We need an air-powered pair of stapling pliers for packing rooms. The packer slides an anvil under the edge of a corrugated box or padded cover, pulls the trigger once, and gets a staple with its legs folded over underneath. Work runs from about 2 to 10 mm thick. The layers must be squeezed together before the staple goes in, whatever the thickness. It has to reach 125 mm in from the edge, open at least 20 mm, and keep up one staple a second.

Customers keep their staples: 12.8 mm crown, 1.25 x 0.5 mm wire, legs 8 to 16 mm, in strips of 84 (105 mm long). A whole strip must go in at once. Their lines have filters and oilers and run at 5 to 6 bar, sometimes 7. Give it a G1/4 inlet with the 7.2 mm European plug. Keep it under half a litre of free air a shot at 6 bar. It's held in one hand all shift, so under 2 kg, no more than 30 N on the trigger at 6 bar, and within 260 long, 75 wide and 275 mm high with the magazine shut. Jams happen with cardboard dust about, so the packer must be able to clear one without undoing any screws.

We'd build about 1,500 a year. It's a middle-priced professional tool: cost matters, but it has to last. We're a small air-tool maker, so no big tooling that only pays back over tens of thousands, and one fitter should be able to put a tool together with ordinary hand tools.

The designer's answer:

One pull has to do two jobs in order: close a jaw on work of unknown thickness, then strike. The strike tries to push the jaw open again, so I size the driver first and the clamp from it.

The staple has to pass from the magazine to the end of the nose. Its crown sits 32.6 mm above the nose end, and with clearance above it the blade needs a 35.5 mm stroke. A 20 mm drive bore gives 314 mm² x 0.6 MPa = 188 N at 6 bar. Over the stroke that is 6.7 J at most. I expect about 3 J after flow losses, to be proved on the thickest board, and at 5 bar too, where the most is 5.6 J.

**Where the clamp pulls**

The anvil sits on a long tongue, hinged behind the work. The obvious place for the clamp cylinder is at the back, near the hinge. Pulling 40 mm from the hinge, though, 390 N at an anvil 162 mm out needs 1,580 N. That is a 58 mm bore at 6 bar, with about 1.2 kN on the hinge.

Instead I stack the clamp cylinder on top of the driver, on the same axis. Its rod pushes up an inverted U, the power arm, whose legs pass down both sides of the head and lift a fork close to the nose. The fork's eyes are 147.5 mm from the hinge and the anvil 162 mm, a ratio of 1.1. The hinge then carries only the difference and the slight slant of the arm's pull, under 100 N together at 7 bar, so it can hang from the magazine. The price is height, which the brief allows.

The clamp bore is 32 mm. At 6 bar it gives 482 N, less 53 N for the spring that reopens the jaw, so about 390 N at the anvil, twice the blade's force. A 25 mm bore would give 220 N at full pressure, and less than the blade's force at the pressure where the driver fires.

The arm is 3 mm tempered C45. At 7 bar its bridge sees about 240 MPa beside the rod hole (281 N x 25 mm on 29.5 mm³). The tongue works harder. At 7 bar the anvil presses with 464 N, which through the front screw holes is 464 x 146 mm on about 130 mm³, or 520 MPa. So the tongue is a pressed channel in 3 mm case-hardening steel, hardened, and screwed to the fork so that it can be centred and replaced. Both loads return at every staple, so fatigue at the holes of arm and tongue has still to be worked out before release; if it falls short, the sheet must be thicker.

**Clamp first, then strike**

A port opened by the clamp piston's position would be simple. But 2 and 10 mm work stop the piston about 7 mm apart. A port set for thick work fires early on thin work, and one set for thin work never opens on thick.

Pressure does know when the jaw has stopped. Air reaches the clamp through a 1.4 mm throttle. Moving the jaw against its spring takes only 0.4 to 0.7 bar, so the pressure stays low until the work stops it, and then climbs. That same pressure lifts a head valve, acting on the ring between its 15 mm plug and 24 mm head, 276 mm². The valve's spring has 62 N at rest and about 77 N when the plug leaves its seal. With some 20 N of ring friction that makes 97 N, or 3.5 bar. Line air then enters the driver. At 5 bar there are about 40 N in hand against extra friction, which is where the oilers matter.

A return spring for the driver would fight the blow and add its closed height. Instead the piston uncovers four small holes at the end of its stroke and fills a chamber round the liner, past a rubber band that acts as a check valve. When the trigger is released, that air lifts the piston onto a 2 mm polyurethane buffer.

The trigger valve is a 6.35 mm stem lifted 4.6 mm. Air and spring push back with 19 + 14 = 33 N. With the stem 17 mm from the trigger's pin and the finger about 26 mm, that is 22 N.

**Staples, nose and jams**

The blade is 1.2 mm hardened tool steel, thinner than the 1.25 mm wire, and runs in a 13.1 x 1.3 mm channel. The channel's back is a hardened steel plate and its front is a separate door held by a ball plunger. A screwdriver in the door's notches levers it down. After 24 mm only its 9 mm neck is left in the front plate's 14 mm window, and it swings out forwards. Two hollows in the anvil, 1.6 mm deep, turn the legs inward.

The magazine lid slides back 116 mm and draws the pusher with it, so a 105 mm strip goes in from the left, front end first and slightly tilted. A ball plunger holds the lid at both ends.

**Making 1,500 a year**

The body is a sand casting in A356 with cores. The hollow grip serves as air reservoir above and exhaust chamber below, which milling from solid could not reach, and a die-casting tool would not pay back. It asks for 4 mm walls, draft, core prints and stock on the seats.

Cylinder, top cap and pivot block are milled from bar. Liner, pistons and valve parts are turned, with grooves for stock O-rings. Arm, fork, lid, rail and pusher are cut and bent sheet, each of one thickness. The magazine is an open extruded section, a cheap die. The trigger is a small moulding. Nipple, silencer, plungers, bronze bush, O-rings and screws are bought.

The fitter starts with the grip sleeve, valve and trigger, then the nose plates and door. Liner, driver, drive cap and head valve drop in from above, and the clamp cylinder is screwed down over them. Clamp piston, spring and top cap follow, then the finished magazine, the jaw, and the arm last.

**Check against the brief**

- Size: met. 233 x 66 x 245 mm at rest; 255 mm high with the jaw shut.
- Mass: about 1.7 kg as an estimate; to be weighed.
- Reach: met. About 130 mm on flat work before the fork's sides touch it, 140 mm to the fork's web.
- Opening: met, 25 mm.
- Work of 2 to 10 mm, squeezed first: the sequence doesn't depend on thickness; full clinching to be tested.
- Staples and whole strips: met. The channel and lid travel are given above, and 16 mm legs clear the magazine's floor by 0.4 mm.
- One a second: I estimate under 0.1 s to fire and 0.3 s to reopen; to be tested.
- Inlet and plug: met, a G1/4 thread with a bought 7.2 mm plug.
- 7 bar: stresses are modest in the turned parts (5 MPa in the liner wall); the casting needs a pressure test.
- Air: the swept volumes, 29 cm³ at 7 bar absolute, take about 0.2 litres. With passages and return chamber I estimate 0.42, and 0.45 with the jaw empty; to be measured.
- Trigger: 22 N, and 28 N with the finger only 20 mm from the pin, before ring friction; to be measured. There the three rings may take only about 2 N at the stem; beyond that the valve spring must be softer.
- Jams without screws: met.
- Tooling: no die-casting tool, but quotes for patterns, die, press tools and moulds must show that they pay back at 1,500 a year; cost not yet worked out.
- Hand assembly: planned for one fitter, to be tried on the first tool.

The weak spots come from my own choices, and they stay open. At the moment of firing the clamp has only 3.5 bar, about 210 N at the anvil against the blade's 188 N at 6 bar, and 220 N on a 7 bar line, where the jaw may give a little. The clamp's force nearly doubles as pressure builds, but a higher firing pressure would not be sure at 5 bar. So the clamp's bore must grow until it outpulls the blade at 3.5 bar, on a 7 bar line too. The head spring surges at every shot, so its life and the buffer's need an endurance test. And there is no contact safety: the tool also fires with the jaw empty, and a finger stops the jaw just as board does, so it would be squeezed and stapled. Before any tool goes out to packers, the jaw must close gently and be unable to clamp hard or fire until the gap is down to the thickest work, about 10 mm. A slim finger still fits in that gap, so a guard must also keep fingers out from between nose and anvil, and tests must show that it stops the slimmest, on thin work and thick. So finger safety is missed. Two things have to be worked out. One is a valve, moved by the jaw, that gives the clamp only enough pressure to move the jaw until the gap is that small; the head valve then stays shut too. The other is a guard that follows work of 2 to 10 mm and leaves the 125 mm reach free. The model has neither.

design.py (build123d, millimetres) builds the pieces and their assembly, and ends with product, the parts list, where each made piece names the folder of its shop programs. Its other words: bodies: what moves as one, the first standing still; joins: how the copies of a body hold; joints: a tree, each at 0 in the pose drawn; holds_by: the pair that keeps a setting, or hand, or load; stops: copies that meet at the end of a range; loops: pins that close a linkage; followers: pushed along until they touch; springs: their two ends; order: each copy with the way it comes from, and how far; show: about six seconds of the product at work; stands: false if it is held, hung or bolted down; comes_out: pulls right out; yearly: how many are made in a year; spec: the ratings, loads, sizes and flows of such a product. Part 1 of 2:

FILE: design.py
"""Pneumatic stapling pliers. The driver's axis is z; the magazine runs back along +x."""
from functools import cache
from math import atan2, cos, degrees, radians, sin, sqrt, tan

from build123d import *


UP, DOWN, BACK, FRONT, FAR, NEAR = (0, 0, 1), (0, 0, -1), (1, 0, 0), (-1, 0, 0), (0, 1, 0), (0, -1, 0)
SIDES = (-1, 1)
PITCH = {3: 0.5, 4: 0.7, 5: 0.8, 6: 1}
GLAND = {1.5: 2, 2: 2.5}  # groove width for each O-ring cord
DRAFT, LEAD_IN = 1.5, 0.5
LEAD_L = LEAD_IN / tan(radians(30))

# Heights
NOSE_Z, MAG_Z, LUG_Z, BODY_Z, HEAD_Z = 35, 49.5, 76.5, 84, 175
CYL_Z, CAP_Z = 176, 227

# Body
HEAD, HEAD_R, WALL, STOCK = 43, 6, 4, 2
HEAD_ROWS = [(82, 15.5, 8), (96, 16.1, 8.3), (109.5, 17.7, 8.5), (123, 19.5, 8.3), (136.5, 21, 7.3),
             (150, 21.5, 6.3), (163.5, 21.5, 6), (177, 21.5, 6)]  # z, half width, corner radius
HEAD_SCREWS = [(-16, -16), (16, -16), (16, 16)]
HEAD_BORE, HEAD_BORE_Z, SEAT, SEAT_Z = 34, 134, 23, 89
HEAD_MOUTH, HEAD_MOUTH_Z = 35, 150  # wider than the skirt's ring, which passes the feed hole untouched
GRIP_HALF, GRIP_R, GRIP_END, GRIP_LOW = 13.5, 12.5, 142.5, 115
GRIP_TOP = [(16, 169), (42, 155), (GRIP_END + 6, 156)]
SLEEVE_T, SLEEVE_FRONT, SLEEVE_END, SEAM = 1.5, [(39.5, 160), (61, 112)], 126.5, 1
INLET_Z, EXHAUST_Z = 146.5, 126.5
PORT_WALL, VALVE_BORE, NUT_M = 10, 15, 18
G14, G14_PITCH, G14_DRILL = 13.16, 1.337, 11.8  # ISO 228 G1/4
VALVE_X, BOSS_Z, BOSS_END = 41, 103.5, 53
LUG_END, STRUT_X, STRUT_W, STRUT_Y, STRUT_Z = 12.5, 133, 13, 21, 65
TRIGGER_X, TRIGGER_Z, TRIGGER_W, HEEL_X, EAR_Y, EAR_END = 24, 96.5, 14, 18, 10, 28.5

# Nose
HALF, PLATE_FRONT, PLATE_BACK = 15, -11, 2.5
CHANNEL_W, CHANNEL_T = 13.1, 1.3  # takes staples of 12.8 crown, 1.25 x 0.5 wire and legs to 16
SEAM_X, STEP_Z, LEG_HALF = -CHANNEL_T / 2, 60, 11.5
NOSE_Y, UPPER_Z, LOWER_Z = 10, 80.5, 73
CLOSE_HOLE = 4.3  # ISO 273 fine, for M4
DOOR_T, DOOR_W = 2.7, 17
DOOR_NECK, DOOR_STEP, DOOR_TOP = 9, 66.5, 76  # above the staples' crowns it narrows, and leaves a wall beside the screws
NOTCHES, NOTCH_R, NOTCH_DEEP = [LOWER_Z - 4 * k for k in range(3)], 0.75, 0.4
DOOR_CATCH = dict(d=4, length=9, ball=2.5, stroke=0.8, socket=2)
CATCH_X, CATCH_GAP, CATCH_WAY, DIMPLE = PLATE_FRONT + DOOR_CATCH["length"], 0.2, 5, 0.45  # its nose stands in a groove of the door

# Drive unit
BORE, STOP_T, STROKE, PISTON_L, BLADE_W, BLADE_T, SLOT_L = 20, 6, 35.5, 16.5, 12.6, 1.2, 11
PISTON_Z = SEAT_Z + STOP_T + STROKE
LINER_L = STOP_T + STROKE + PISTON_L
BLADE_Z, PIN_H = NOSE_Z + STROKE, 6.5
BAND, BAND_W, BAND_SEAT, BARREL, LINER_BAND = (24.7, 22.3), 5, 23, 24.4, STOP_T + PISTON_L + 0.2
SKIRT, BLEED = 6, 2.2
BUFFER_D, BUFFER_T, BUFFER_SEAT = 23, 2, 22.6
DRIVE_CAP_Z, DRIVE_CAP_L = SEAT_Z + LINER_L - SKIRT, 25.8

# Head valve. The clamp gets its air through the throttle, at about 1 bar while the jaw moves.
# When the jaw has met the work, the pressure rises, and at 3.5 bar it lifts the valve's head: the plug lets line air to the driver.
PLUG, VALVE_HEAD, HEAD_LIFT, THROTTLE = 15, 24, 5, 1.4
PLUG_Z, DISH_Z, HEAD_RING_Z, FOOT_Z, ROOF_Z = 149.5, 165, 170, 167, 179

# Clamp cylinder
ROD, FLANGE, COLLAR, FLAT, CAP_T = 10, 5, 11, 18.7, 5
CYL_L = CAP_Z - CYL_Z
CLAMP_BORE, DISC_T, CLAMP_L = 32, 7, 55
CLAMP_Z = CYL_Z + FLANGE
ROD_TOP = CLAMP_Z + CLAMP_L
CAP_ROUND, CAP_HOLE = 1, (4.5, 7.5, 3)
LABEL, LABEL_AT, LABEL_DEEP = (18, 42), (5.5, 26), 0.4
FOOT_D, FOOT_L, FOOT_GROOVE, FOOT_RING = HEAD_MOUTH - 0.1, CYL_Z - FOOT_Z, 31.7, -5  # the foot centres the cylinder in the body and seals it
SPIGOT_D, SPIGOT_L, BOSS_D, BOSS_L, SPRING_SEAT, SPRING_SINK = CLAMP_BORE - 0.05, 2, 20, 10, 29, 3
BUSH_D, BUSH_L = 16, 16  # ISO 2795, in an H7 seat; long enough to take the arm's slanting pull alone

# Jaw; fork and tongue are drawn about the rear pivot, and hang TILT degrees down
T, BEND_R = 3, 4.5  # the least radius that C45 bears
EYE_D, SLEEVE_L = 8, 3.6
PIVOT_X, PIVOT_Z, TILT, SHUT = 163, 45, 5.5, 8.85
EYE, EYE_R, WEB_Z, WEB_FRONT, FORK_END = (-147.5, 17.5), 7.5, -21, -23.5, 15
FORK_IN, FORK_OUT, JOGGLE = HALF + (SLEEVE_L - T) / 2, 25.8, (-86, -64)
TONGUE_SCREWS, NUT_PLATE = [(-16, -6), (-16, 6), (8, 0)], (36, 21, 5)
TONGUE_END, TONGUE_TIP, TONGUE_HALF, TONGUE_R = 16.5, -189, (18, 12.5), 6.5
ANVIL_X, ANVIL_Z, TIP_Z = -162, -19.7, -22.5
HOLLOW_Y, HOLLOW_R, HOLLOW_DEEP, HOLLOW_L = 4.2, 4, 1.6, 26
JAW = Pos(PIVOT_X, 0, PIVOT_Z) * Rot(0, -TILT, 0)
EYE_X, _, EYE_Z = (JAW * Pos(EYE[0], 0, EYE[1])).position
ARM_Z = ROD_TOP + 1 + (SLEEVE_L - T) / 2  # underside of the bridge
ARM_IN, ARM_WIDE, ARM_W, BRIDGE_R = 23.5, 16, 10, 14
ARM_R = 6  # twice the sheet, for the press
ARM_EYE = (EYE_X, EYE_Z - ARM_Z)
BLOCK, BLOCK_SCREWS = (30, 2 * HALF, 11), (-10, 10)

# Magazine
MAG_END, MAG_LUG, MAG_TOP, WALL_TOP, RIB_Z, MAG_NEAR = 191, 14.5, 74.5, 62, 55.5, -14
LID_Z, LID_T, LID_Y, LID_FAR, LID_LOW, LID_R, LID_END, LID_CORNER = 68, 1, 11, 11, 56, 2, 192, 7
LID_EDGE, SHOULDER_X = 8.4, 30  # the far edge is cut back behind a shoulder, which meets the stop screw
HOOK_X, HOOK_R, HOOK_W, HOOK_ANGLE, BEAD, BEAD_W, BEAD_H = 197, 11.5, 9, 140, (12, 187), 3, 2  # the bead ends before the hook is rolled
LOCK_X, LOCK_Z, LOCK_HOLE, LOCK_SINK, OPEN = 179, 62.5, 2.5, 3.8, 116
LID_CATCH = dict(d=6, length=25, ball=3.5, stroke=1, socket=3)  # a ball plunger, long series
LOCK_D = LID_CATCH["d"]
MAG_NOTCH, MAG_NOTCH_Z, LOCK_WINDOW = [(175, -2), (185.5, -2), (185.5, 9.3, 3), (175, 9.3, 3)], 68.5, 8
RAIL_W, RAIL_T, RAIL_TOP, RAIL_X, RAIL_TAB, RAIL_SCREWS = 11.5, 1, 67.1, (0.8, 188), 6, (30, 130)
PUSHER_W, PUSHER_T, PUSHER_H, PUSHER_X = 12.8, 0.5, 10, (1.3, LOCK_X - LOCK_D / 2 - OPEN - 2)
TOE = [(PUSHER_X[0], RAIL_TOP - 0.8), (SEAM_X + CHANNEL_T, RAIL_TOP - 2.8)]  # the pusher's legs lead; the blade turns them back by this slope
DOG_H, DOG_W, TAB_W, TAB_L, TAB_ROOT, HOOK_HOLE = 2, 2.5, 5, 10, 2, 2
DOG_X, DOG_SLOT = 9.8, (8, 3)  # a slot takes the slope off the bead's front end, so that the lid pulls square on the dog
DOG_WINDOW, RAIL_RELIEF, RAIL_SCREW_D = ((DOG_X - 3, DOG_X + TAB_ROOT), (-2, 2)), (RAIL_TAB + 3, 2.5), 3.2

# Trigger valve
NUT_Z, CAGE_Z, CAGE_L, STEM_Z, PULL, LIFT = 99.9, 109.5, 33.5, 94.2, 15, 4.6
CAGE_RINGS, STEM_RINGS, WORK_PORT, EXHAUST_PORT = (4.5, 16.5, 31), (27, 40.1), 22.5, 10
STEM_WAY, STEM_GROOVE = 6.35, 3.65  # a 1/4 inch reamer; the rings are squeezed 10%


def hole(at, along, d, depth, **more):
    return dict(at=tuple(at), along=tuple(along), d=d, depth=depth, **more)


def tapped(at, along, m, depth):
    return hole(at, along, round(m - PITCH[m], 1), depth + 3 * PITCH[m], tap=m, tap_depth=depth)


def drilled(holes):
    """What drill, reamer and tap take away."""
    cuts = []
    for h in holes:
        d, depth = h.get("ream", h["d"]), h["depth"]
        mouth = [(d, -0.01)]
        if "tap" in h:
            mouth = [(h["tap"], -0.01), (h["tap"], h["tap_depth"]), (d, h["tap_depth"])]
        if "countersink" in h:
            mouth = [(h["countersink"], -0.01), (d, (h["countersink"] - d) / 2)]
        cuts.append(Plane(h["at"], z_dir=h["along"]) * turned([*mouth, (d, depth), (0, depth + 0.3 * d)]))
    return cuts


def turned(outside, inside=(), grooves=(), recesses=()):
    """Outlines as (diameter, z); grooves outside and recesses inside as (diameter, middle, width)."""
    inside = inside or [(0, outside[0][1]), (0, outside[-1][1])]
    with BuildPart() as part:
        with BuildSketch(Plane.XZ):
            Polygon(*[(d / 2, z) for d, z in dict.fromkeys([*outside, *inside[::-1]])], align=None)
            for d, z, width in grooves:
                with Locations((d / 2 + 10, z)):
                    Rectangle(20, width, mode=Mode.SUBTRACT)
            for d, z, width in recesses:
                with Locations((0, z)):
                    Rectangle(d, width, mode=Mode.SUBTRACT)
        revolve(axis=Axis.Z)
    return part.part


def outline(*corners):
    """A face through corners (u, v) or (u, v, radius)."""
    with BuildSketch() as sketch:
        Polygon(*[c[:2] for c in corners], align=None)
        for u, v, r in (c for c in corners if len(c) == 3):
            fillet(sketch.vertices().sort_by_distance((u, v, 0))[0], r)
    face = sketch.face()
    return face if face.normal_at().Z > 0 else -face


def block(xs, ys, zs):
    return Solid.make_box(xs[1] - xs[0], ys[1] - ys[0], zs[1] - zs[0], Plane((xs[0], ys[0], zs[0])))


def both_sides(*corners):
    """An outline that is symmetric about u = 0, from its right half."""
    return outline(*corners, *[(-c[0], *c[1:]) for c in corners[::-1] if c[0]])


def prism(face, plane, start, end):
    """The face, drawn on the plane, from start to end along the plane's normal."""
    return Solid.extrude(plane.offset(start) * face, plane.z_dir * (end - start))


def tube(outer, inner, length):
    return turned([(outer, 0), (outer, length)], [(inner, 0), (inner, length)])


def on(at, along):
    return Plane(at, z_dir=along).location


# ---------------------------------------------------------------- Body

FEED_FROM, FEED_TO = Vector(HEAD_MOUTH / 2, 0, 157), Vector(VALVE_X - VALVE_BORE / 2, 0, CAGE_Z + WORK_PORT - 1.5)
FEED_WAY = (FEED_TO - FEED_FROM).normalized()
SPOT_D, SPOT_L, SPOT_AT = 6, 12, FEED_FROM + FEED_WAY * 6  # a spot face in the bore's wall, on which the feed hole's drill starts
BODY_TOP_HOLES = [tapped((x, y, HEAD_Z), DOWN, 4, 12) for x, y in HEAD_SCREWS]
SLOT_Y = TRIGGER_W / 2 + 0.2
TRIGGER_SLOT = [(HEEL_X, -SLOT_Y, 3), (VALVE_X, -SLOT_Y), (VALVE_X, SLOT_Y), (HEEL_X, SLOT_Y, 3)]
NUT_HOLE = hole((VALVE_X, 0, BOSS_Z), UP, NUT_M - 1, 8.5, tap=NUT_M, tap_depth=7, pitch=1)
BODY_JIG_HOLES = [
    hole(SPOT_AT, FEED_WAY, 5, 25),  # from the head into the valve's gallery
    *[hole((GRIP_END, 0, z), FRONT, G14_DRILL, PORT_WALL + 6, tap=G14, tap_depth=PORT_WALL + 3, pitch=G14_PITCH) for z in (INLET_Z, EXHAUST_Z)],
    *[hole((PLATE_BACK, s * NOSE_Y, UPPER_Z), BACK, 4.5, LUG_END - PLATE_BACK + 1) for s in SIDES],
    hole((STRUT_X, STRUT_Y, STRUT_Z), NEAR, 4.5, 8),
    hole((TRIGGER_X, -EAR_Y, TRIGGER_Z), FAR, 2, 2 * EAR_Y - 0.1),
]


def head_form(rows):
    with BuildPart() as head:
        for z, half, r in rows:
            lean = half * tan(radians(DRAFT))
            with BuildSketch(Plane.XY.offset(z)):
                add(outline((half, 0, 40), (half - lean, half, r), (lean - half, half, r), (-half, 0, 40), (lean - half, -half, r), (half - lean, -half, r)))
        loft()
    return head.part


@cache
def grip_form(grow=0):
    """The grip with its valve boss; grow swells it for the sleeve, or shrinks it for the cores."""
    root, dip, end = GRIP_TOP
    with BuildPart() as grip:
        with BuildSketch(Plane.XZ):
            with BuildLine():
                top = ThreePointArc(dip, (90, 157.6), end)
                TangentArc(dip, root, tangent=-(top % 0))
                FilletPolyline((end[0], GRIP_LOW + 1), (BOSS_END, GRIP_LOW - 0.5), (BOSS_END, BOSS_Z - 8), radius=8)
                Line(end, (end[0], GRIP_LOW + 1))
                Polyline(root, (0, root[1]), (0, BOSS_Z - 8), (BOSS_END, BOSS_Z - 8))
            make_face()
            offset(amount=grow, kind=Kind.INTERSECTION)
        extrude(amount=GRIP_HALF + grow, both=True)
        rim = [e for e in grip.edges() if abs(e.center().Y) > 1 and 20 < e.center().X < GRIP_END and e.center().Z > BOSS_Z - 3]
        fillet(rim, GRIP_R + grow)
    return grip.part


def drafted(face, half):
    """A side view, drawn out from the parting both ways with draft."""
    with BuildPart() as part:
        with BuildSketch(Plane.XZ):
            add(face)
        extrude(amount=half, both=True, taper=DRAFT)
    return part.part


def strut_side():
    front, back, foot = STRUT_X - STRUT_W / 2, STRUT_X + STRUT_W / 2, STRUT_Z - 5.5
    return outline((front, 130), (front, foot, 6), (back, foot, 6), (back, 130))


STRUT_INSIDE = [(HALF - 1.5, 50), (HALF - 1.5, 108, 16), (2, 120)]


@cache
def body_form():
    """The outside of the casting, with stock on the faces that are machined."""
    with BuildPart() as head:
        add(head_form(HEAD_ROWS))
        fillet(head.faces().sort_by(Axis.Z)[0].edges(), 4.5)
        add(drafted(outline((-30, BODY_Z - 1.9), (30, BODY_Z - 1.9), (30, HEAD_Z + STOCK), (-30, HEAD_Z + STOCK)), 30), mode=Mode.INTERSECT)
    with BuildPart() as grip:
        add(grip_form())
        add(drafted(outline((8, BOSS_Z - STOCK), (160, BOSS_Z - STOCK), (160, 172), (8, 172)), 20), mode=Mode.INTERSECT)
        add(prism(outline((0, 20), (0, -20), (GRIP_END - 0.6, -20), (GRIP_END, 0, 40), (GRIP_END - 0.6, 20)), Plane.XY, 90, 180), mode=Mode.INTERSECT)
        fillet([e for e in grip.edges() if e.bounding_box().min.X > GRIP_END - 1 and e.bounding_box().size.Z < 20 or e.center().X > GRIP_END - 1 and abs(e.center().Y) > 5], 2.5)
    with BuildPart() as strut:
        add(drafted(strut_side(), 25))
        add(prism(outline(*STRUT_INSIDE, (2, 126), (9, 126), (STRUT_Y, 110, 22), (STRUT_Y, 50)), Plane.YZ, 0, 200), mode=Mode.INTERSECT)
        fillet([e for e in strut.edges() if e.length > 30], 1.5)
    with BuildPart() as form:
        add(head.part)
        add(grip.part)
        fillet(new_edges(head.part, grip.part, combined=form.part).filter_by(lambda e: e.center().Z > BOSS_Z), 3)
        add(strut.part)
        add(drafted(outline((PLATE_BACK - STOCK, LUG_Z - STOCK), (LUG_END + STOCK, LUG_Z - STOCK), (LUG_END + STOCK, 88), (PLATE_BACK - STOCK, 88)), HALF - 0.5))
        add(drafted(outline((10, TRIGGER_Z - 5), (EAR_END, TRIGGER_Z - 5, 4), (EAR_END, 106), (10, 106)), EAR_Y))
    return form.part


@cache
def head_core():
    """Return chamber, which reaches into the neck, and bore, with a print at each end; the lower one leaves the blade's opening."""
    with BuildPart() as core:
        add(head_form([(z, half - WALL, r - WALL + 0.7) for z, half, r in HEAD_ROWS[1:5]]))
        extrude(core.faces().sort_by(Axis.Z)[-1], 2)
        add(turned([(SEAT - 3, SEAT_Z + STOCK), (SEAT - 3, 130), (HEAD_BORE - 3, 135), (HEAD_BORE - 3, HEAD_Z + 25), (0, HEAD_Z + 26)]))
        add(drafted(outline((10, 108), (28, 108, 4), (28, 129, 4), (19, 137), (10, 137)), GRIP_HALF - WALL))
        add(drafted(outline((-3.5, 68), (2.2, 68), (2.2, 92), (-3.5, 92)), 7.3))
    return core.part


@cache
def grip_core():
    """Reservoir above and exhaust chamber below, which meet in the valve's bore."""
    end, split, top = GRIP_END - PORT_WALL, (INLET_Z + EXHAUST_Z) / 2, CAGE_Z + CAGE_L + 1
    reservoir = outline((35, top), (53, top, 8), (66, split + 2, 8), (end, split + 2, 2), (end, 165), (35, 165))
    low, high = CAGE_Z + EXHAUST_PORT - 2.5, CAGE_Z + EXHAUST_PORT + 2.5
    exhaust = outline((VALVE_X, low), (56, low), (64, 110), (end, 110), (end, split - 2, 2), (66, split - 2, 8), (53, high, 8), (VALVE_X, high))
    galleries = [(d, CAGE_Z + port + z) for port in (EXHAUST_PORT, WORK_PORT + 0.5) for d, z in ((11.5, -5.5), (17, -3), (17, 3), (11.5, 5.5))]  # keep the ports' edges off the rings
    with BuildPart() as core:
        add([drafted(reservoir, 12), drafted(exhaust, 12)])
        add(grip_form(-WALL), mode=Mode.INTERSECT)
        fillet([e for e in core.edges() if e.length > 40 and abs(e.center().Z - split) < 3 and abs(e.center().Y) > 1], 2)
        add(Pos(VALVE_X, 0, 0) * turned([(0, 87.5), (11.5, 88), *galleries, (11.5, top + 2)]))
        for z in (INLET_Z, EXHAUST_Z):
            add(on((end - 3, 0, z), BACK) * turned([(9.5, 0), (9.5, 28), (0, 28.5)]))
    return core.part


def make_body():
    with BuildPart() as body:
        add(body_form())
        add([head_core(), grip_core()], mode=Mode.SUBTRACT)
        split(bisect_by=Plane.XY.offset(HEAD_Z), keep=Keep.BOTTOM)
        add(turned([(SEAT, SEAT_Z), (SEAT, HEAD_BORE_Z), (HEAD_BORE, HEAD_BORE_Z), (HEAD_BORE, HEAD_MOUTH_Z - LEAD_L), (HEAD_MOUTH, HEAD_MOUTH_Z),
                    (HEAD_MOUTH, HEAD_Z - LEAD_L), (HEAD_MOUTH + 2 * LEAD_IN, HEAD_Z)]), mode=Mode.SUBTRACT)
        seats = outline((-25, 70), (-25, BODY_Z), (PLATE_BACK, BODY_Z), (PLATE_BACK, LUG_Z), (LUG_END, LUG_Z), (LUG_END, BODY_Z + 1), (20, BODY_Z + 1), (20, 70))
        add(prism(seats, Plane.XZ, -25, 25), mode=Mode.SUBTRACT)  # for nose plates, magazine and screw heads
        add(prism(outline(*TRIGGER_SLOT), Plane.XY, 88, BOSS_Z), mode=Mode.SUBTRACT)
        add(block((EAR_END + 0.5, 60), (-20, 20), (88, BOSS_Z)), mode=Mode.SUBTRACT)
        add(Pos(VALVE_X, 0, 0) * turned([(VALVE_BORE, BOSS_Z), (VALVE_BORE, CAGE_Z + CAGE_L)]), mode=Mode.SUBTRACT)
        add(block((STRUT_X - 15, STRUT_X + 15), (0, HALF), (MAG_Z, LUG_Z)), mode=Mode.SUBTRACT)  # the magazine's side lies here
        add(on(SPOT_AT, -FEED_WAY) * turned([(SPOT_D, 0), (SPOT_D, SPOT_L)]), mode=Mode.SUBTRACT)
        add(drilled([*BODY_TOP_HOLES, NUT_HOLE, *BODY_JIG_HOLES]), mode=Mode.SUBTRACT)
    return body.part


def sleeve_span():
    top, low = SLEEVE_FRONT
    return prism(outline(top, low, (SLEEVE_END, low[1]), (SLEEVE_END, top[1])), Plane.XZ, -20, 20)


def sleeve_seam():
    """The slit along the top, by which the sleeve goes round the grip"""
    return block((20, GRIP_END), (-SEAM / 2, SEAM / 2), (INLET_Z, 170))


def make_grip_sleeve():
    with BuildPart() as sleeve:
        add(grip_form(SLEEVE_T))
        add(sleeve_span(), mode=Mode.INTERSECT)
        add([grip_form(), sleeve_seam()], mode=Mode.SUBTRACT)
    return sleeve.part


# ---------------------------------------------------------------- Clamp cylinder

HEAD_FACE = RectangleRounded(HEAD, HEAD, HEAD_R).face()
LABEL_FACE = Plane.YZ.offset(-HEAD / 2) * Pos(LABEL_AT) * RectangleRounded(*LABEL, 3).face()
CYL_BORE = [(CLAMP_BORE, FLANGE), (CLAMP_BORE, CYL_L - LEAD_L), (CLAMP_BORE + 2 * LEAD_IN, CYL_L)]
FOOT_BORE = [(VALVE_HEAD + 2 * LEAD_IN, -FOOT_L), (VALVE_HEAD, LEAD_L - FOOT_L), (VALVE_HEAD, ROOF_Z - CYL_Z)]  # for the head valve
CYL_TOP_HOLES = [tapped((x, y, CYL_L), DOWN, 4, COLLAR + 1.5) for x, y in HEAD_SCREWS]
CYL_FOOT_HOLES = [hole((x, y, 0), UP, 4.5, FLANGE + 1) for x, y in HEAD_SCREWS]
CYL_AIR_HOLES = [hole((at.position.X, at.position.Y, -FOOT_L), UP, 2, FOOT_L + FLANGE + 0.5) for at in PolarLocations(14, 6)]  # to the piston's underside
CYL_VENTS = [hole((0, HEAD / 2, 1.8), NEAR, 2, 10.5), hole((0, HEAD / 2, CYL_L - 5), NEAR, 3, 7)]  # of the two springs' rooms

def make_clamp_cylinder():
    with BuildPart() as cylinder:
        with BuildSketch():
            add(HEAD_FACE)
        extrude(amount=CYL_L)
        with BuildSketch(Plane.XY.offset(FLANGE)):  # room for three screw heads
            with PolarLocations(FLAT + 10, 3, start_angle=225, angular_range=270):
                Rectangle(20, 30)
        extrude(amount=CYL_L - FLANGE - COLLAR, mode=Mode.SUBTRACT)
        extrude(LABEL_FACE, LABEL_DEEP, mode=Mode.SUBTRACT)
        add(turned([(FOOT_D, -FOOT_L), (FOOT_D, 0)], grooves=[(FOOT_GROOVE, FOOT_RING, GLAND[2])]))
        add([turned(CYL_BORE), turned(FOOT_BORE)], mode=Mode.SUBTRACT)
        add(drilled(CYL_TOP_HOLES + CYL_FOOT_HOLES + CYL_AIR_HOLES + CYL_VENTS), mode=Mode.SUBTRACT)
    return cylinder.part

def make_top_cap():
    with BuildPart() as cap:
        with BuildSketch():
            add(HEAD_FACE)
        extrude(amount=CAP_T)
        fillet(cap.faces().sort_by(Axis.Z)[-1].edges(), CAP_ROUND)
        with Locations(*[(x, y, CAP_T) for x, y in HEAD_SCREWS]):
            CounterBoreHole(CAP_HOLE[0] / 2, CAP_HOLE[1] / 2, CAP_HOLE[2])
        add(turned([(BOSS_D, -BOSS_L), (BOSS_D, -SPIGOT_L), (SPIGOT_D, -SPIGOT_L), (SPIGOT_D, 0)]))
        add(Pos(0, 0, -SPIGOT_L) * tube(SPRING_SEAT, BOSS_D, SPIGOT_L + SPRING_SINK), mode=Mode.SUBTRACT)
        Hole(BUSH_D / 2)
    return cap.part


GASKET_T = CYL_Z - HEAD_Z
GASKET_HOLES = [(HEAD_MOUTH, 0, 0), *[(4.5, x, y) for x, y in HEAD_SCREWS]]


def make_gasket():
    with BuildPart() as gasket:
        with BuildSketch():
            RectangleRounded(HEAD + 1, HEAD + 1, HEAD_R + 0.5)
            for d, x, y in GASKET_HOLES:
                with Locations((x, y)):
                    Circle(d / 2, mode=Mode.SUBTRACT)
        extrude(amount=GASKET_T)
    return gasket.part


DISC_D, HOLLOWS = CLAMP_BORE - 0.3, [(30, 0.8), (24, 4.5)]  # only its ring touches the bore; the hollows take the first rush of air
CLAMP_PISTON = dict(outside=[(DISC_D, 0), (DISC_D, DISC_T), (ROD - 0.04, DISC_T), (ROD - 0.04, CLAMP_L - 0.5), (ROD - 1, CLAMP_L)],
                    grooves=[(28.4, DISC_T / 2, GLAND[2])], recesses=[(d, 0, 2 * deep) for d, deep in HOLLOWS])
ROD_HOLE, ROD_FLATS, ROD_FLAT_L = tapped((0, 0, CLAMP_L), DOWN, 5, 12), 8, 4


def make_clamp_piston():
    with BuildPart() as piston:
        add(turned(**CLAMP_PISTON))
        with Locations(*[(0, s * (ROD_FLATS / 2 + 2), CLAMP_L) for s in SIDES]):
            Box(ROD, 4, 2 * ROD_FLAT_L, mode=Mode.SUBTRACT)  # for a spanner
        add(drilled([ROD_HOLE]), mode=Mode.SUBTRACT)
    return piston.part


# ---------------------------------------------------------------- Drive unit

LINER_RING, PISTON_RING, SKIRT_RING, PLUG_RINGS, PORT_Z = LINER_L - 3.5, PISTON_L - 3, 4, (10.5, 21.5), 15
DISH, SHELF = DISH_Z - DRIVE_CAP_Z, FOOT_Z - DRIVE_CAP_Z - 1.6  # the ring on the shelf seals, and holds cap and liner down
LINER = dict(outside=[(SEAT - 0.9, 0), (SEAT - 0.1, 0.4), (SEAT - 0.1, LINER_BAND - 4), (BARREL, LINER_BAND - 4), (BARREL, LINER_L - 9), (24.9, LINER_L - 9), (24.9, LINER_L - 0.4), (24.1, LINER_L)],
             inside=[(BORE, 0), (BORE, LINER_L - 0.6), (BORE + 0.7, LINER_L)],
             grooves=[(22.6, LINER_RING, GLAND[1.5]), (BAND_SEAT, LINER_BAND, BAND_W + 0.4)])
LINER_HOLES = [*[hole((-13 * x, -13 * y, LINER_BAND), (x, y, 0), 1.2, 4) for x, y, _ in (BACK, FAR, FRONT, NEAR)],  # fill the return chamber in the last 1.2 of the stroke
               hole((0, -13, 10), FAR, 4, 26), hole((-13, 0, 10), BACK, 4, 26)]  # lead its air under the piston
DRIVE_PISTON = dict(outside=[(17, 0), (18, 0.5), (18, 7.5), (BORE - 0.1, 8.5), (BORE - 0.1, PISTON_L - 0.4), (BORE - 0.9, PISTON_L)],
                    grooves=[(16.6, PISTON_RING, GLAND[2])])
PISTON_HOLES = [hole((-11, 0, PIN_H), BACK, 2.8, 22, ream=2.97)]
WAIST = PLUG + 7
DRIVE_CAP = dict(outside=[(HEAD_BORE - 1, 0), (HEAD_BORE - 0.1, 0.5), (HEAD_BORE - 0.1, SHELF), (30, SHELF), (30, DRIVE_CAP_L)],
                 inside=[(25.7, 0), (25, 0.6), (25, SKIRT), (BUFFER_SEAT, SKIRT), (BUFFER_SEAT, SKIRT + BUFFER_T), (PLUG + 0.2, SKIRT + BUFFER_T), (PLUG + 0.2, DISH), (28, DISH), (28, DRIVE_CAP_L)],
                 grooves=[(30.7, SKIRT_RING, GLAND[2]), (WAIST, PORT_Z, 10)], recesses=[*[(PLUG + 2.7, z, GLAND[1.5]) for z in PLUG_RINGS], (PLUG + 2.7, PORT_Z, 5)])
DRIVE_CAP_HOLES = [hole((-WAIST / 2, 0, PORT_Z), BACK, 4.5, WAIST + 1),  # line air, which waits between the plug's rings
                   hole((0, WAIST / 2 + 1.5, DISH), DOWN, THROTTLE, 5)]
PLUG_L, PLUG_END, HEAD_VALVE_L = DISH_Z - PLUG_Z, 2, ROOF_Z - HEAD_LIFT - PLUG_Z
HEAD_VALVE = dict(outside=[(PLUG - 1, 0), (PLUG, LEAD_L), (PLUG, PLUG_L), (PLUG + 3, PLUG_L), (PLUG + 3, PLUG_L + 1), (VALVE_HEAD - 0.3, PLUG_L + 1), (VALVE_HEAD - 0.3, HEAD_VALVE_L - 0.5), (VALVE_HEAD - 1.3, HEAD_VALVE_L)],
                  inside=[(0, 0), (0, PLUG_END), (PLUG - 3, PLUG_END), (PLUG - 3, HEAD_VALVE_L)], grooves=[(20.4, HEAD_RING_Z - PLUG_Z, GLAND[2])])


def make_liner():
    return turned(**LINER) - drilled(LINER_HOLES)


def make_drive_cap():
    return turned(**DRIVE_CAP) - drilled(DRIVE_CAP_HOLES)


def make_head_valve():
    return turned(**HEAD_VALVE)


def make_check_band():
    """Stretched 3% on its seat."""
    return tube(*BAND, BAND_W)


def make_drive_piston():
    with BuildPart() as piston:
        add(turned(**DRIVE_PISTON))
        Box(CHANNEL_T, BORE, 2 * SLOT_L, mode=Mode.SUBTRACT)
        add(drilled(PISTON_HOLES), mode=Mode.SUBTRACT)
    return piston.part


def make_piston_stop():
    with BuildPart() as stop:
        with BuildSketch():
            Circle(BORE / 2 + 0.2)
            Rectangle(BLADE_T - 0.1, BLADE_W - 0.1, mode=Mode.SUBTRACT)  # grips the blade, and keeps the return air in
            Circle(BLEED / 2, mode=Mode.SUBTRACT)  # lets it go slowly, once the piston has lifted
        extrude(amount=STOP_T, taper=1)
    return stop.part


def make_return_buffer():
    """Polyurethane of 95 Shore A, which catches the returning piston; the liner's rim keeps it in the drive cap"""
    return tube(BUFFER_D, PLUG, BUFFER_T)


def blade_face():
    top = PISTON_Z + SLOT_L - BLADE_Z
    with BuildSketch() as blade:
        add(both_sides((BLADE_W / 2, 0), (BLADE_W / 2, top, 2)))
        with Locations((0, PISTON_Z + PIN_H - BLADE_Z)):
            Circle(3.4 / 2, mode=Mode.SUBTRACT)  # wide of the pin, so that the piston drives on the blade's end
    return blade.face()


def make_driver_blade():
    with BuildPart() as blade:
        with BuildSketch(Plane.YZ):
            add(blade_face())
        extrude(amount=BLADE_T / 2, both=True)
    return blade.part


# ---------------------------------------------------------------- Nose

PLATE_EDGE = [(HALF, BODY_Z), (HALF, STEP_Z + 1, 1), (LEG_HALF, STEP_Z - 1, 1), (LEG_HALF, MAG_Z, 1.5)]
REAR_HOLES = [hole((SEAM_X, s * NOSE_Y, z), BACK, d, 5) for s in SIDES for z, d in ((UPPER_Z, 4.5), (LOWER_Z, CLOSE_HOLE))]  # the close ones line it up with the magazine
FRONT_HOLES = [*[tapped((PLATE_FRONT, s * NOSE_Y, UPPER_Z), BACK, 4, 12.5) for s in SIDES],
               *[hole((PLATE_FRONT, s * NOSE_Y, LOWER_Z), BACK, CLOSE_HOLE, 11) for s in SIDES],
               tapped((PLATE_FRONT, 0, LOWER_Z), BACK, DOOR_CATCH["d"], 9.5)]
HEAD_SINK, NOSE_STOCK = 4.8, 0.4
DOOR_PLAY, RECESS_X = 0.2, SEAM_X - DOOR_T - 0.1
BALL_R, TRACK_X = DOOR_CATCH["ball"] / 2, CATCH_X + CATCH_GAP
BALL_AT = Vector(TRACK_X + DIMPLE - BALL_R, 0, LOWER_Z)
RAMP = [Vector(TRACK_X + deep - BALL_R, 0, DOOR_TOP + z) for deep, z in ((-0.1, -1.7), (0.9, 1))]  # the ball's way in, at 20 degrees


def rear_plate_blank(stock=0):
    with BuildPart() as plate:
        with BuildSketch(Plane.YZ.offset(SEAM_X - stock)):
            add(both_sides(*PLATE_EDGE, (DOOR_W / 2, MAG_Z, 1), (DOOR_W / 2, NOSE_Z, 1.5)))
        extrude(amount=PLATE_BACK - SEAM_X + 2 * stock)
        with Locations((SEAM_X - stock, 0, STEP_Z)):
            Box(2 * CHANNEL_T, CHANNEL_W - 2 * stock, 60, mode=Mode.SUBTRACT)
        with BuildSketch(Plane.YZ.offset(SEAM_X + CHANNEL_T - NOSE_STOCK)):  # the staples come through this funnel
            add(both_sides((CHANNEL_W / 2, MAG_Z + 1.6, 0.5), (CHANNEL_W / 2, LID_Z + 0.2, 0.5)))
        extrude(amount=4, taper=-12, mode=Mode.SUBTRACT)
    return plate.part


def make_rear_plate():
    return rear_plate_blank() - drilled(REAR_HOLES)


def door_face(play=0):
    wide, neck = DOOR_W / 2 + play, DOOR_NECK / 2 + play
    return both_sides((wide, NOSE_Z, 1.5), (wide, DOOR_STEP + play, 2), (neck, DOOR_STEP + play + wide - neck), (neck, DOOR_TOP, 2))


def front_plate_blank(stock=0):
    back = SEAM_X + stock
    with BuildPart() as plate:
        with BuildSketch(Plane.YZ.offset(PLATE_FRONT)):
            add(both_sides(*PLATE_EDGE, (7, MAG_Z, 1), (7, 59, 2), (4.5, 61, 2), (4.5, 66, 3)))
        extrude(amount=back - PLATE_FRONT)
        side = outline((back, BODY_Z), (PLATE_FRONT + 2, BODY_Z), (PLATE_FRONT, BODY_Z - 0.7), (PLATE_FRONT, 67), (PLATE_FRONT + 3, MAG_Z), (back, MAG_Z))
        add(prism(side, Plane.XZ, -20, 20), mode=Mode.INTERSECT)
        add(prism(door_face(DOOR_PLAY - stock), Plane.YZ, RECESS_X + stock, back), mode=Mode.SUBTRACT)
        with BuildSketch(Plane.YZ.offset(PLATE_FRONT)):
            with Locations(*[(s * NOSE_Y, LOWER_Z) for s in SIDES]):
                Circle(7.6 / 2)
        extrude(amount=HEAD_SINK, mode=Mode.SUBTRACT)
    return plate.part


def make_front_plate():
    return front_plate_blank() - drilled(FRONT_HOLES)


def make_door():
    with BuildPart() as door:
        add(prism(door_face(), Plane.YZ, SEAM_X - DOOR_T, SEAM_X))
        with Locations(*[(SEAM_X - DOOR_T + NOTCH_DEEP - NOTCH_R, 0, z) for z in NOTCHES]):  # for a screwdriver
            Cylinder(NOTCH_R, DOOR_W, rotation=(90, 0, 0), mode=Mode.SUBTRACT)
        with BuildSketch(Plane.YZ.offset(TRACK_X)):
            SlotCenterPoint((0, DOOR_TOP), (0, LOWER_Z), CATCH_WAY)
        extrude(amount=-DOOR_T, mode=Mode.SUBTRACT)
        with Locations(BALL_AT):
            Sphere(BALL_R, rotation=(0, 0, 180), mode=Mode.SUBTRACT)
        add(Solid.make_cylinder(BALL_R, 4, Plane(RAMP[0], z_dir=RAMP[1] - RAMP[0])), mode=Mode.SUBTRACT)
    return door.part


# ---------------------------------------------------------------- Trigger and valve

CAGE = dict(outside=[(14.1, 0), (VALVE_BORE - 0.1, 0.4), (VALVE_BORE - 0.1, CAGE_L - 0.4), (14.1, CAGE_L)],
            inside=[(9.5, 0), (9.5, 13), (STEM_WAY + 0.6, 13), (STEM_WAY, 13.5), (STEM_WAY, 26.4), (STEM_WAY + 0.6, 26.9), (9.5, 26.9), (9.5, CAGE_L)],
            grooves=[*[(12.6, z, GLAND[1.5]) for z in CAGE_RINGS], (12.6, EXHAUST_PORT, 6), (11, WORK_PORT + 0.5, 8)], recesses=[(7.6, WORK_PORT - 1.7, 4)])
CAGE_HOLES = [hole((-8, 0, EXHAUST_PORT), BACK, 4.5, 16), hole((-8, 0, WORK_PORT - 1.7), BACK, 3.5, 16)]
COLLAR_Z, STEM_L = CAGE_Z - STEM_Z, STEM_RINGS[1] + 2
STEM = dict(outside=[(1, 0), (3.9, 0.8), (3.9, COLLAR_Z), (9, COLLAR_Z), (9, COLLAR_Z + 1.5), (STEM_WAY - 0.1, COLLAR_Z + 1.5), (STEM_WAY - 0.1, STEM_L - 0.3), (STEM_WAY - 0.7, STEM_L)],
            grooves=[*[(STEM_GROOVE, z, GLAND[1.5]) for z in STEM_RINGS], (5, STEM_RINGS[0] + 1.5, 2), (3.2, 33.5, 9.6)])  # the last two let the air by
NUT_L, NUT_NECK, NUT_FLATS, NUT_RING = CAGE_Z - NUT_Z, BOSS_Z - NUT_Z, 7, 6.5
VALVE_NUT = dict(outside=[(9, 0), (9, NUT_NECK), (NUT_M - 1.2, NUT_NECK), (NUT_M, NUT_NECK + 0.6), (NUT_M, NUT_L - 0.6), (NUT_M - 1.2, NUT_L)],
                 inside=[(4, 0), (4, NUT_RING), (5, NUT_RING), (5, NUT_L)], recesses=[(6.5, NUT_RING, GLAND[1.5])])  # wider above the ring, for the grooving bar
TRIGGER_T, TRIGGER_HOLES = 2.5, [hole((0, -8, 0), FAR, 2.2, 16)]
FINGER = [(HEEL_X - TRIGGER_X - 10, STEM_Z - TRIGGER_Z - TRIGGER_T), (31, STEM_Z - TRIGGER_Z - TRIGGER_T, 12), (37, -7.5)]  # the underside


def make_valve_cage():
    return turned(**CAGE) - drilled(CAGE_HOLES)


def make_valve_stem():
    return turned(**STEM)


def make_valve_nut():
    with BuildPart() as nut:
        add(turned(**VALVE_NUT))
        with Locations(*[(0, s * (NUT_FLATS / 2 + 1), 0) for s in SIDES]):
            Box(9, 2, 2 * (NUT_NECK - 0.5), mode=Mode.SUBTRACT)
    return nut.part


def trigger_blank():
    heel, web, tip = HEEL_X - TRIGGER_X, STEM_Z - TRIGGER_Z, FINGER[-1]
    low = web - TRIGGER_T
    with BuildPart() as hollow:  # narrow at the pin, so that the ears are thick
        with BuildSketch(Plane.XY.offset(web)):
            add(outline((-10, 2.4), (3, 2.4, 3), (7, 4.8, 3), (40, 4.8), (40, -4.8), (7, -4.8, 3), (3, -2.4, 3), (-10, -2.4)))
        extrude(amount=8, taper=-DRAFT)
        fillet(hollow.faces().sort_by(Axis.Z)[0].edges(), 0.8)
    with BuildPart() as trigger:
        side = outline((heel, low), *FINGER[1:], (tip[0] - 0.3, -4, 1.2), (31.5, web + 0.3, 10), (25, web + 0.3, 3), (21, 1.2, 4), (6, 1.5, 8), (3, 3.5, 3),
                       (-3.2, 3.5, 3), (-3.6, web), (heel + 0.1, web))
        add(prism(side, Plane.XZ, -TRIGGER_W, TRIGGER_W))
        with BuildSketch(Plane.XY.offset(tip[1])):
            add(outline((heel - 0.2, -TRIGGER_W / 2, 4), (tip[0] + 0.2, -TRIGGER_W / 2, 4), (tip[0] + 0.2, TRIGGER_W / 2, 4), (heel - 0.2, TRIGGER_W / 2, 4)))
        extrude(amount=15, taper=1, mode=Mode.INTERSECT)
        add(hollow.part, mode=Mode.SUBTRACT)
    return trigger.part


def make_trigger():
    return trigger_blank() - drilled(TRIGGER_HOLES)


# ---------------------------------------------------------------- Jaw

SPLAY = degrees(atan2(FORK_OUT + (SLEEVE_L - T) / 2 - ARM_IN, -ARM_EYE[1]))
ARM_HOLES = [hole((ARM_EYE[0], s * (FORK_OUT + SLEEVE_L), ARM_EYE[1]), (0, -s, 0), EYE_D, T + 2) for s in SIDES]
BRIDGE_HOLE = hole((0, 0, T), DOWN, EYE_D + 0.3, T + 1)  # wide of its sleeve, so that the arm rocks freely
FORK_HOLES = [hole((0, -20, 0), FAR, EYE_D, 40), *[tapped((EYE[0], s * FORK_OUT, EYE[1]), (0, -s, 0), 5, T + 2) for s in SIDES]]
TONGUE_HOLES = [hole((x, y, WEB_Z + T), DOWN, 4.5, 2 * T + 1) for x, y in TONGUE_SCREWS]  # a little wide, so that the anvil can be centred
NUT_PLATE_HOLES = [tapped((x, y, WEB_Z + T + NUT_PLATE[2]), DOWN, 4, NUT_PLATE[2] + 1.5) for x, y in TONGUE_SCREWS]
BLOCK_HOLES = [tapped((0, s * HALF, 0), (0, -s, 0), 5, 10) for s in SIDES]
BLOCK_TOP, BLOCK_HOLE, BLOCK_SINK = MAG_Z - PIVOT_Z, (4.5, 8), 4.5


def leg_face(top):
    """The side of the arm's leg, from the height top down to its eye."""
    x, z = ARM_EYE
    wide, half = ARM_WIDE / 2, ARM_W / 2
    with BuildSketch() as leg:
        add(outline((wide, top), (wide, -12, 20), (half - 0.3, -21, 20), (x + half, z), (x - half, z), (-half - 0.3, -21, 20), (-wide, -12, 20), (-wide, top)))
        with Locations(ARM_EYE):
            Circle(EYE_R)
    return leg.face()


def bridge_face(half):
    with BuildSketch() as bridge:
        Rectangle(ARM_WIDE, 2 * half)
        Circle(BRIDGE_R)
        fillet(bridge.vertices().filter_by(lambda v: abs(v.Y) < BRIDGE_R and abs(v.Y) > 1), 8)
    return bridge.face()


def arm_form(grow=0):
    """The inside of the bent arm; grown by the sheet, its outside."""
    low = ARM_EYE[1] - 12
    return prism(both_sides((ARM_IN + grow, grow, ARM_R + grow), (ARM_IN + grow - low * tan(radians(SPLAY)), low)), Plane.YZ, -30, 30)


def make_power_arm():
    with BuildPart() as arm:
        add(arm_form(T))
        add(arm_form(), mode=Mode.SUBTRACT)
        add(prism(leg_face(2 * T), Plane.XZ, -40, 40), mode=Mode.INTERSECT)
        add(prism(bridge_face(ARM_IN - ARM_R - 1), Plane.XY, 0, T))
        add(drilled([*ARM_HOLES, BRIDGE_HOLE]), mode=Mode.SUBTRACT)
    return arm.part


def fork_face(low, longer=0):
    """The side of the fork, from the height low up; longer is what the joggle takes in the flat."""
    x, z = EYE[0] - longer, EYE[1]
    with BuildSketch() as side:
        add(outline((FORK_END, low), (FORK_END, 12.5, 10), (-42, 11, 80), (x + 1, z + EYE_R - 0.1), (x - 1, z - EYE_R + 0.1), (-52, -3.5, 40), (WEB_FRONT, -13.5, 1.5), (WEB_FRONT, low)))
        with Locations((x, z)):
            Circle(EYE_R)
    return side.face()


def make_fork():
    front, back = JOGGLE
    slide = T * tan(atan2(FORK_OUT - T - FORK_IN, back - front) / 2) / 2
    strip = outline((-40, FORK_IN), (back - slide, FORK_IN, BEND_R + T), (front - slide, FORK_OUT - T, BEND_R), (-160, FORK_OUT - T),
                    (-160, FORK_OUT), (front + slide, FORK_OUT, BEND_R + T), (back + slide, FORK_IN + T, BEND_R), (-40, FORK_IN + T))
    with BuildPart() as fork:
        add(prism(strip, Plane.XY, -20, 30))
        mirror(about=Plane.XZ)
        add(prism(both_sides((FORK_IN, WEB_Z + T, BEND_R), (FORK_IN, 30), (FORK_IN + T, 30), (FORK_IN + T, WEB_Z, BEND_R + T)), Plane.YZ, -40, 20))
        add(prism(fork_face(WEB_Z - 1), Plane.XZ, -30, 30), mode=Mode.INTERSECT)
        add(drilled(FORK_HOLES + TONGUE_HOLES), mode=Mode.SUBTRACT)
    return fork.part

def tongue_form(inset=0):
    """The outside of the pressed channel; with inset, its inside."""
    front, back, deep = TONGUE_TIP - 8, TONGUE_END + 8, WEB_Z - 22
    (wide, narrow) = TONGUE_HALF
    with BuildPart() as form:
        with BuildSketch(Plane.XZ):
            add(outline((back, deep), (back, WEB_Z), (ANVIL_X + 9, WEB_Z, 8), (ANVIL_X + 4, ANVIL_Z, 10), (ANVIL_X - 7, ANVIL_Z, 10), (ANVIL_X - 13, TIP_Z, 6), (front, TIP_Z), (front, deep)))
            offset(amount=-inset, kind=Kind.INTERSECTION)
        extrude(amount=30, both=True)
        add(prism(outline((back, wide - inset), (front, narrow - inset), (front, inset - narrow), (back, inset - wide)), Plane.XY, deep, 0), mode=Mode.INTERSECT)
        fillet([e for e in form.edges() if e.bounding_box().min.Z > TIP_Z - 5 and abs(e.center().Y) > 5], TONGUE_R - inset)
    return form.part


def make_tongue():
    with BuildPart() as tongue:
        add(tongue_form())
        add(tongue_form(T), mode=Mode.SUBTRACT)
        add(prism(outline((TONGUE_END, WEB_Z - 10.5, 2), (TONGUE_END, 0), (TONGUE_TIP - 3, 0), (TONGUE_TIP - 3, TIP_Z - 4.5), (ANVIL_X + 2, WEB_Z - 8, 60)), Plane.XZ, -30, 30), mode=Mode.INTERSECT)
        plan = outline((20, 20), (ANVIL_X + 18, 20), (ANVIL_X - 11, 10.5, 20), (TONGUE_TIP, 9.5, 9.5), (TONGUE_TIP, -9.5, 9.5), (ANVIL_X - 11, -10.5, 20), (ANVIL_X + 18, -20), (20, -20))
        add(prism(plan, Plane.XY, -40, 0), mode=Mode.INTERSECT)
        with Locations(*[(ANVIL_X, s * HOLLOW_Y, ANVIL_Z - HOLLOW_DEEP + HOLLOW_R) for s in SIDES]):  # turn the staple's legs inward
            Cylinder(HOLLOW_R, HOLLOW_L, rotation=(0, 90, 0), mode=Mode.SUBTRACT)
            with Locations((HOLLOW_L / 2, 0, 0)):
                Sphere(HOLLOW_R, rotation=(0, 90, 0), mode=Mode.SUBTRACT)
        add(drilled(TONGUE_HOLES), mode=Mode.SUBTRACT)
    return tongue.part


def make_nut_plate():
    with BuildPart() as plate:
        with BuildSketch(Plane.XY.offset(WEB_Z + T)):
            with Locations(((WEB_FRONT + FORK_END) / 2, 0)):
                RectangleRounded(*NUT_PLATE[:2], 2)
        extrude(amount=NUT_PLATE[2])
        add(drilled(NUT_PLATE_HOLES), mode=Mode.SUBTRACT)
    return plate.part

def make_pivot_block():
    with BuildPart() as block:
        with Locations((0, 0, BLOCK_TOP - BLOCK[2] / 2)):
            Box(*BLOCK)
        with Locations(*[on((x, 0, BLOCK_TOP - BLOCK[2]), DOWN) for x in BLOCK_SCREWS]):
            CounterBoreHole(BLOCK_HOLE[0] / 2, BLOCK_HOLE[1] / 2, BLOCK_SINK)
        add(drilled(BLOCK_HOLES), mode=Mode.SUBTRACT)
    return block.part


PIVOT_SLEEVE = dict(outside=[(EYE_D - 0.1, 0), (EYE_D - 0.1, SLEEVE_L)], inside=[(5.1, 0), (5.1, SLEEVE_L)])


def make_pivot_sleeve():
    return turned(**PIVOT_SLEEVE)


# ---------------------------------------------------------------- Magazine

FLOOR_Z, GROOVE_LOW, GROOVE_TOP, MOUTH = MAG_Z + 1.7, LID_Z - 0.2, LID_Z + LID_T + 0.2, 5.5
STAPLE_WAY = 7  # half the channel; behind the lugs the far lip is cut back to it, so that a strip drops onto the rail
MAG_SECTION = [(MAG_NEAR, MAG_Z), (HALF, MAG_Z), (HALF, LUG_Z), (MOUTH, LUG_Z), (MOUTH, GROOVE_TOP), (LID_FAR + 0.3, GROOVE_TOP), (LID_FAR + 0.3, GROOVE_LOW),
               (STAPLE_WAY, GROOVE_LOW), (STAPLE_WAY, FLOOR_Z), (5, FLOOR_Z), (5, RIB_Z), (-5, RIB_Z), (-5, FLOOR_Z), (-STAPLE_WAY, FLOOR_Z), (-STAPLE_WAY, 58.5),
               (LID_T + 0.2 - LID_Y, 58.5), (LID_T + 0.2 - LID_Y, LID_LOW - 0.2), (-LID_Y - 0.2, LID_LOW - 0.2), (-LID_Y - 0.2, GROOVE_TOP), (-MOUTH, GROOVE_TOP), (-MOUTH, LUG_Z),
               (-HALF, LUG_Z), (-HALF, GROOVE_TOP), (MAG_NEAR, GROOVE_TOP)]  # the inside
MAG_LIP = outline((MAG_LUG, -2), (MAG_END + 10, -2), (MAG_END + 10, STAPLE_WAY), (MAG_LUG, STAPLE_WAY, 3))
MAG_OPENING = [(MAG_LUG, 80), (MAG_LUG, GROOVE_TOP), (MAG_LUG - 2, GROOVE_TOP - 1.5, 3), (MAG_LUG - 2, WALL_TOP, 4), (MAG_END + 10, WALL_TOP), (MAG_END + 10, 80)]  # staples are laid in here
STOP_AT = (SHOULDER_X + OPEN + 1.5, HALF, LID_Z + LID_T / 2)
MAG_HOLES = [*[tapped((PLATE_BACK, s * NOSE_Y, LOWER_Z), BACK, 4, 9) for s in SIDES],
             *[tapped((PIVOT_X + x, 0, MAG_Z), UP, 4, 7.5) for x in BLOCK_SCREWS], *[tapped((x, 0, MAG_Z), UP, 3, 7) for x in RAIL_SCREWS],
             tapped((STRUT_X, HALF, STRUT_Z), NEAR, 4, 9.5), tapped(STOP_AT, NEAR, 3, 9),
             tapped((LOCK_X, HALF, LOCK_Z), NEAR, LOCK_D, 10)]
LID_HOLES = [hole((LOCK_X, -LID_Y, LOCK_Z), FAR, LOCK_HOLE, 2, countersink=LOCK_SINK),
             hole((LOCK_X - OPEN, -LID_Y, LOCK_Z), FAR, LOCK_HOLE, 2)]  # holds the lid open
RAIL_HOLES = [hole((LOCK_X, -7, LOCK_Z), FAR, LOCK_D + 0.7, 14)]
LOCK_BALL_R = LID_CATCH["ball"] / 2
LOCK_BALL_Y = LID_T - LID_Y + sqrt(LOCK_BALL_R**2 - LOCK_HOLE**2 / 4)  # it lies on the hole's rim, at 45 degrees


def make_magazine():
    with BuildPart() as magazine:
        add(prism(outline(*MAG_SECTION), Plane.YZ, PLATE_BACK, MAG_END))
        add(prism(outline(*MAG_OPENING), Plane.XZ, 0, 20), mode=Mode.SUBTRACT)
        add(block((MAG_LUG, MAG_END), (0, HALF), (MAG_TOP, LUG_Z)), mode=Mode.SUBTRACT)
        add(prism(MAG_LIP, Plane.XY, GROOVE_TOP, LUG_Z), mode=Mode.SUBTRACT)
        add(prism(outline(*MAG_NOTCH), Plane.XY, MAG_NOTCH_Z, 80), mode=Mode.SUBTRACT)
        add(on((LOCK_X, -LID_Y, LOCK_Z), NEAR) * turned([(LOCK_WINDOW, 0), (LOCK_WINDOW, 5)]), mode=Mode.SUBTRACT)  # shows the lock
        add(drilled(MAG_HOLES), mode=Mode.SUBTRACT)
    return magazine.part


def angle(corner, u, v, t, r):
    """The section of a sheet that is bent square: its outer corner, and the signed length of each leg."""
    (a, b), du, dv = corner, t * u / abs(u), t * v / abs(v)
    return outline((a, b, r + t), (a + u, b), (a + u, b + dv), (a + du, b + dv, r), (a + du, b + v), (a, b + v))


def make_lid():
    top, low = LID_Z + LID_T, LID_Z
    with BuildPart() as lid:
        add(prism(angle((-LID_Y, top), LID_Y + LID_FAR, LID_LOW - top, LID_T, LID_R), Plane.YZ, PLATE_BACK, LID_END))
        fillet(lid.edges().filter_by(Axis.Y).sort_by_distance((LID_END, -LID_Y, LID_LOW))[0], LID_CORNER)
        add(block((SHOULDER_X, LID_END), (LID_EDGE, LID_FAR), (low, top)), mode=Mode.SUBTRACT)
        add(block((LID_END, HOOK_X), (-HOOK_W / 2, HOOK_W / 2), (low, top)))
        revolve(lid.faces().sort_by(Axis.X)[-1], Axis((HOOK_X, 0, top + HOOK_R), NEAR), HOOK_ANGLE)
        for z, mode in ((top, Mode.ADD), (low, Mode.SUBTRACT)):  # the pusher's dog runs in this bead
            with BuildSketch(Plane.XY.offset(z)):
                with Locations((sum(BEAD) / 2, 0)):
                    RectangleRounded(BEAD[1] - BEAD[0] + 2 * BEAD_H, BEAD_W + 2 * BEAD_H, BEAD_H + 0.5)
            extrude(amount=BEAD_H, taper=45, mode=mode)
        with BuildSketch(Plane.XY.offset(low)):
            with Locations((DOG_X + DOG_SLOT[1] / 2, 0)):
                SlotOverall(*DOG_SLOT, rotation=90)
        extrude(amount=LID_T + BEAD_H, mode=Mode.SUBTRACT)
        add(drilled(LID_HOLES), mode=Mode.SUBTRACT)
    return lid.part


def make_rail():
    with BuildPart() as rail:
        add(prism(angle((RAIL_W / 2, RIB_Z), -RAIL_W / 2, RAIL_TOP - RIB_Z, RAIL_T, RAIL_T), Plane.YZ, *RAIL_X))
        mirror(about=Plane.XZ)
        add(block((0, RAIL_RELIEF[0]), (-HALF, HALF), (RIB_Z, RIB_Z + RAIL_RELIEF[1])), mode=Mode.SUBTRACT)
        add(prism(angle((RAIL_TAB - RAIL_T, RIB_Z), 4, TAB_L, RAIL_T, RAIL_T), Plane.XZ, -TAB_W / 2, TAB_W / 2))  # the spring hooks in here
        add(drilled([hole((0, 0, LOCK_Z), BACK, HOOK_HOLE, 8), *[hole((x, 0, RIB_Z), UP, RAIL_SCREW_D, 2) for x in RAIL_SCREWS], *RAIL_HOLES]), mode=Mode.SUBTRACT)
    return rail.part
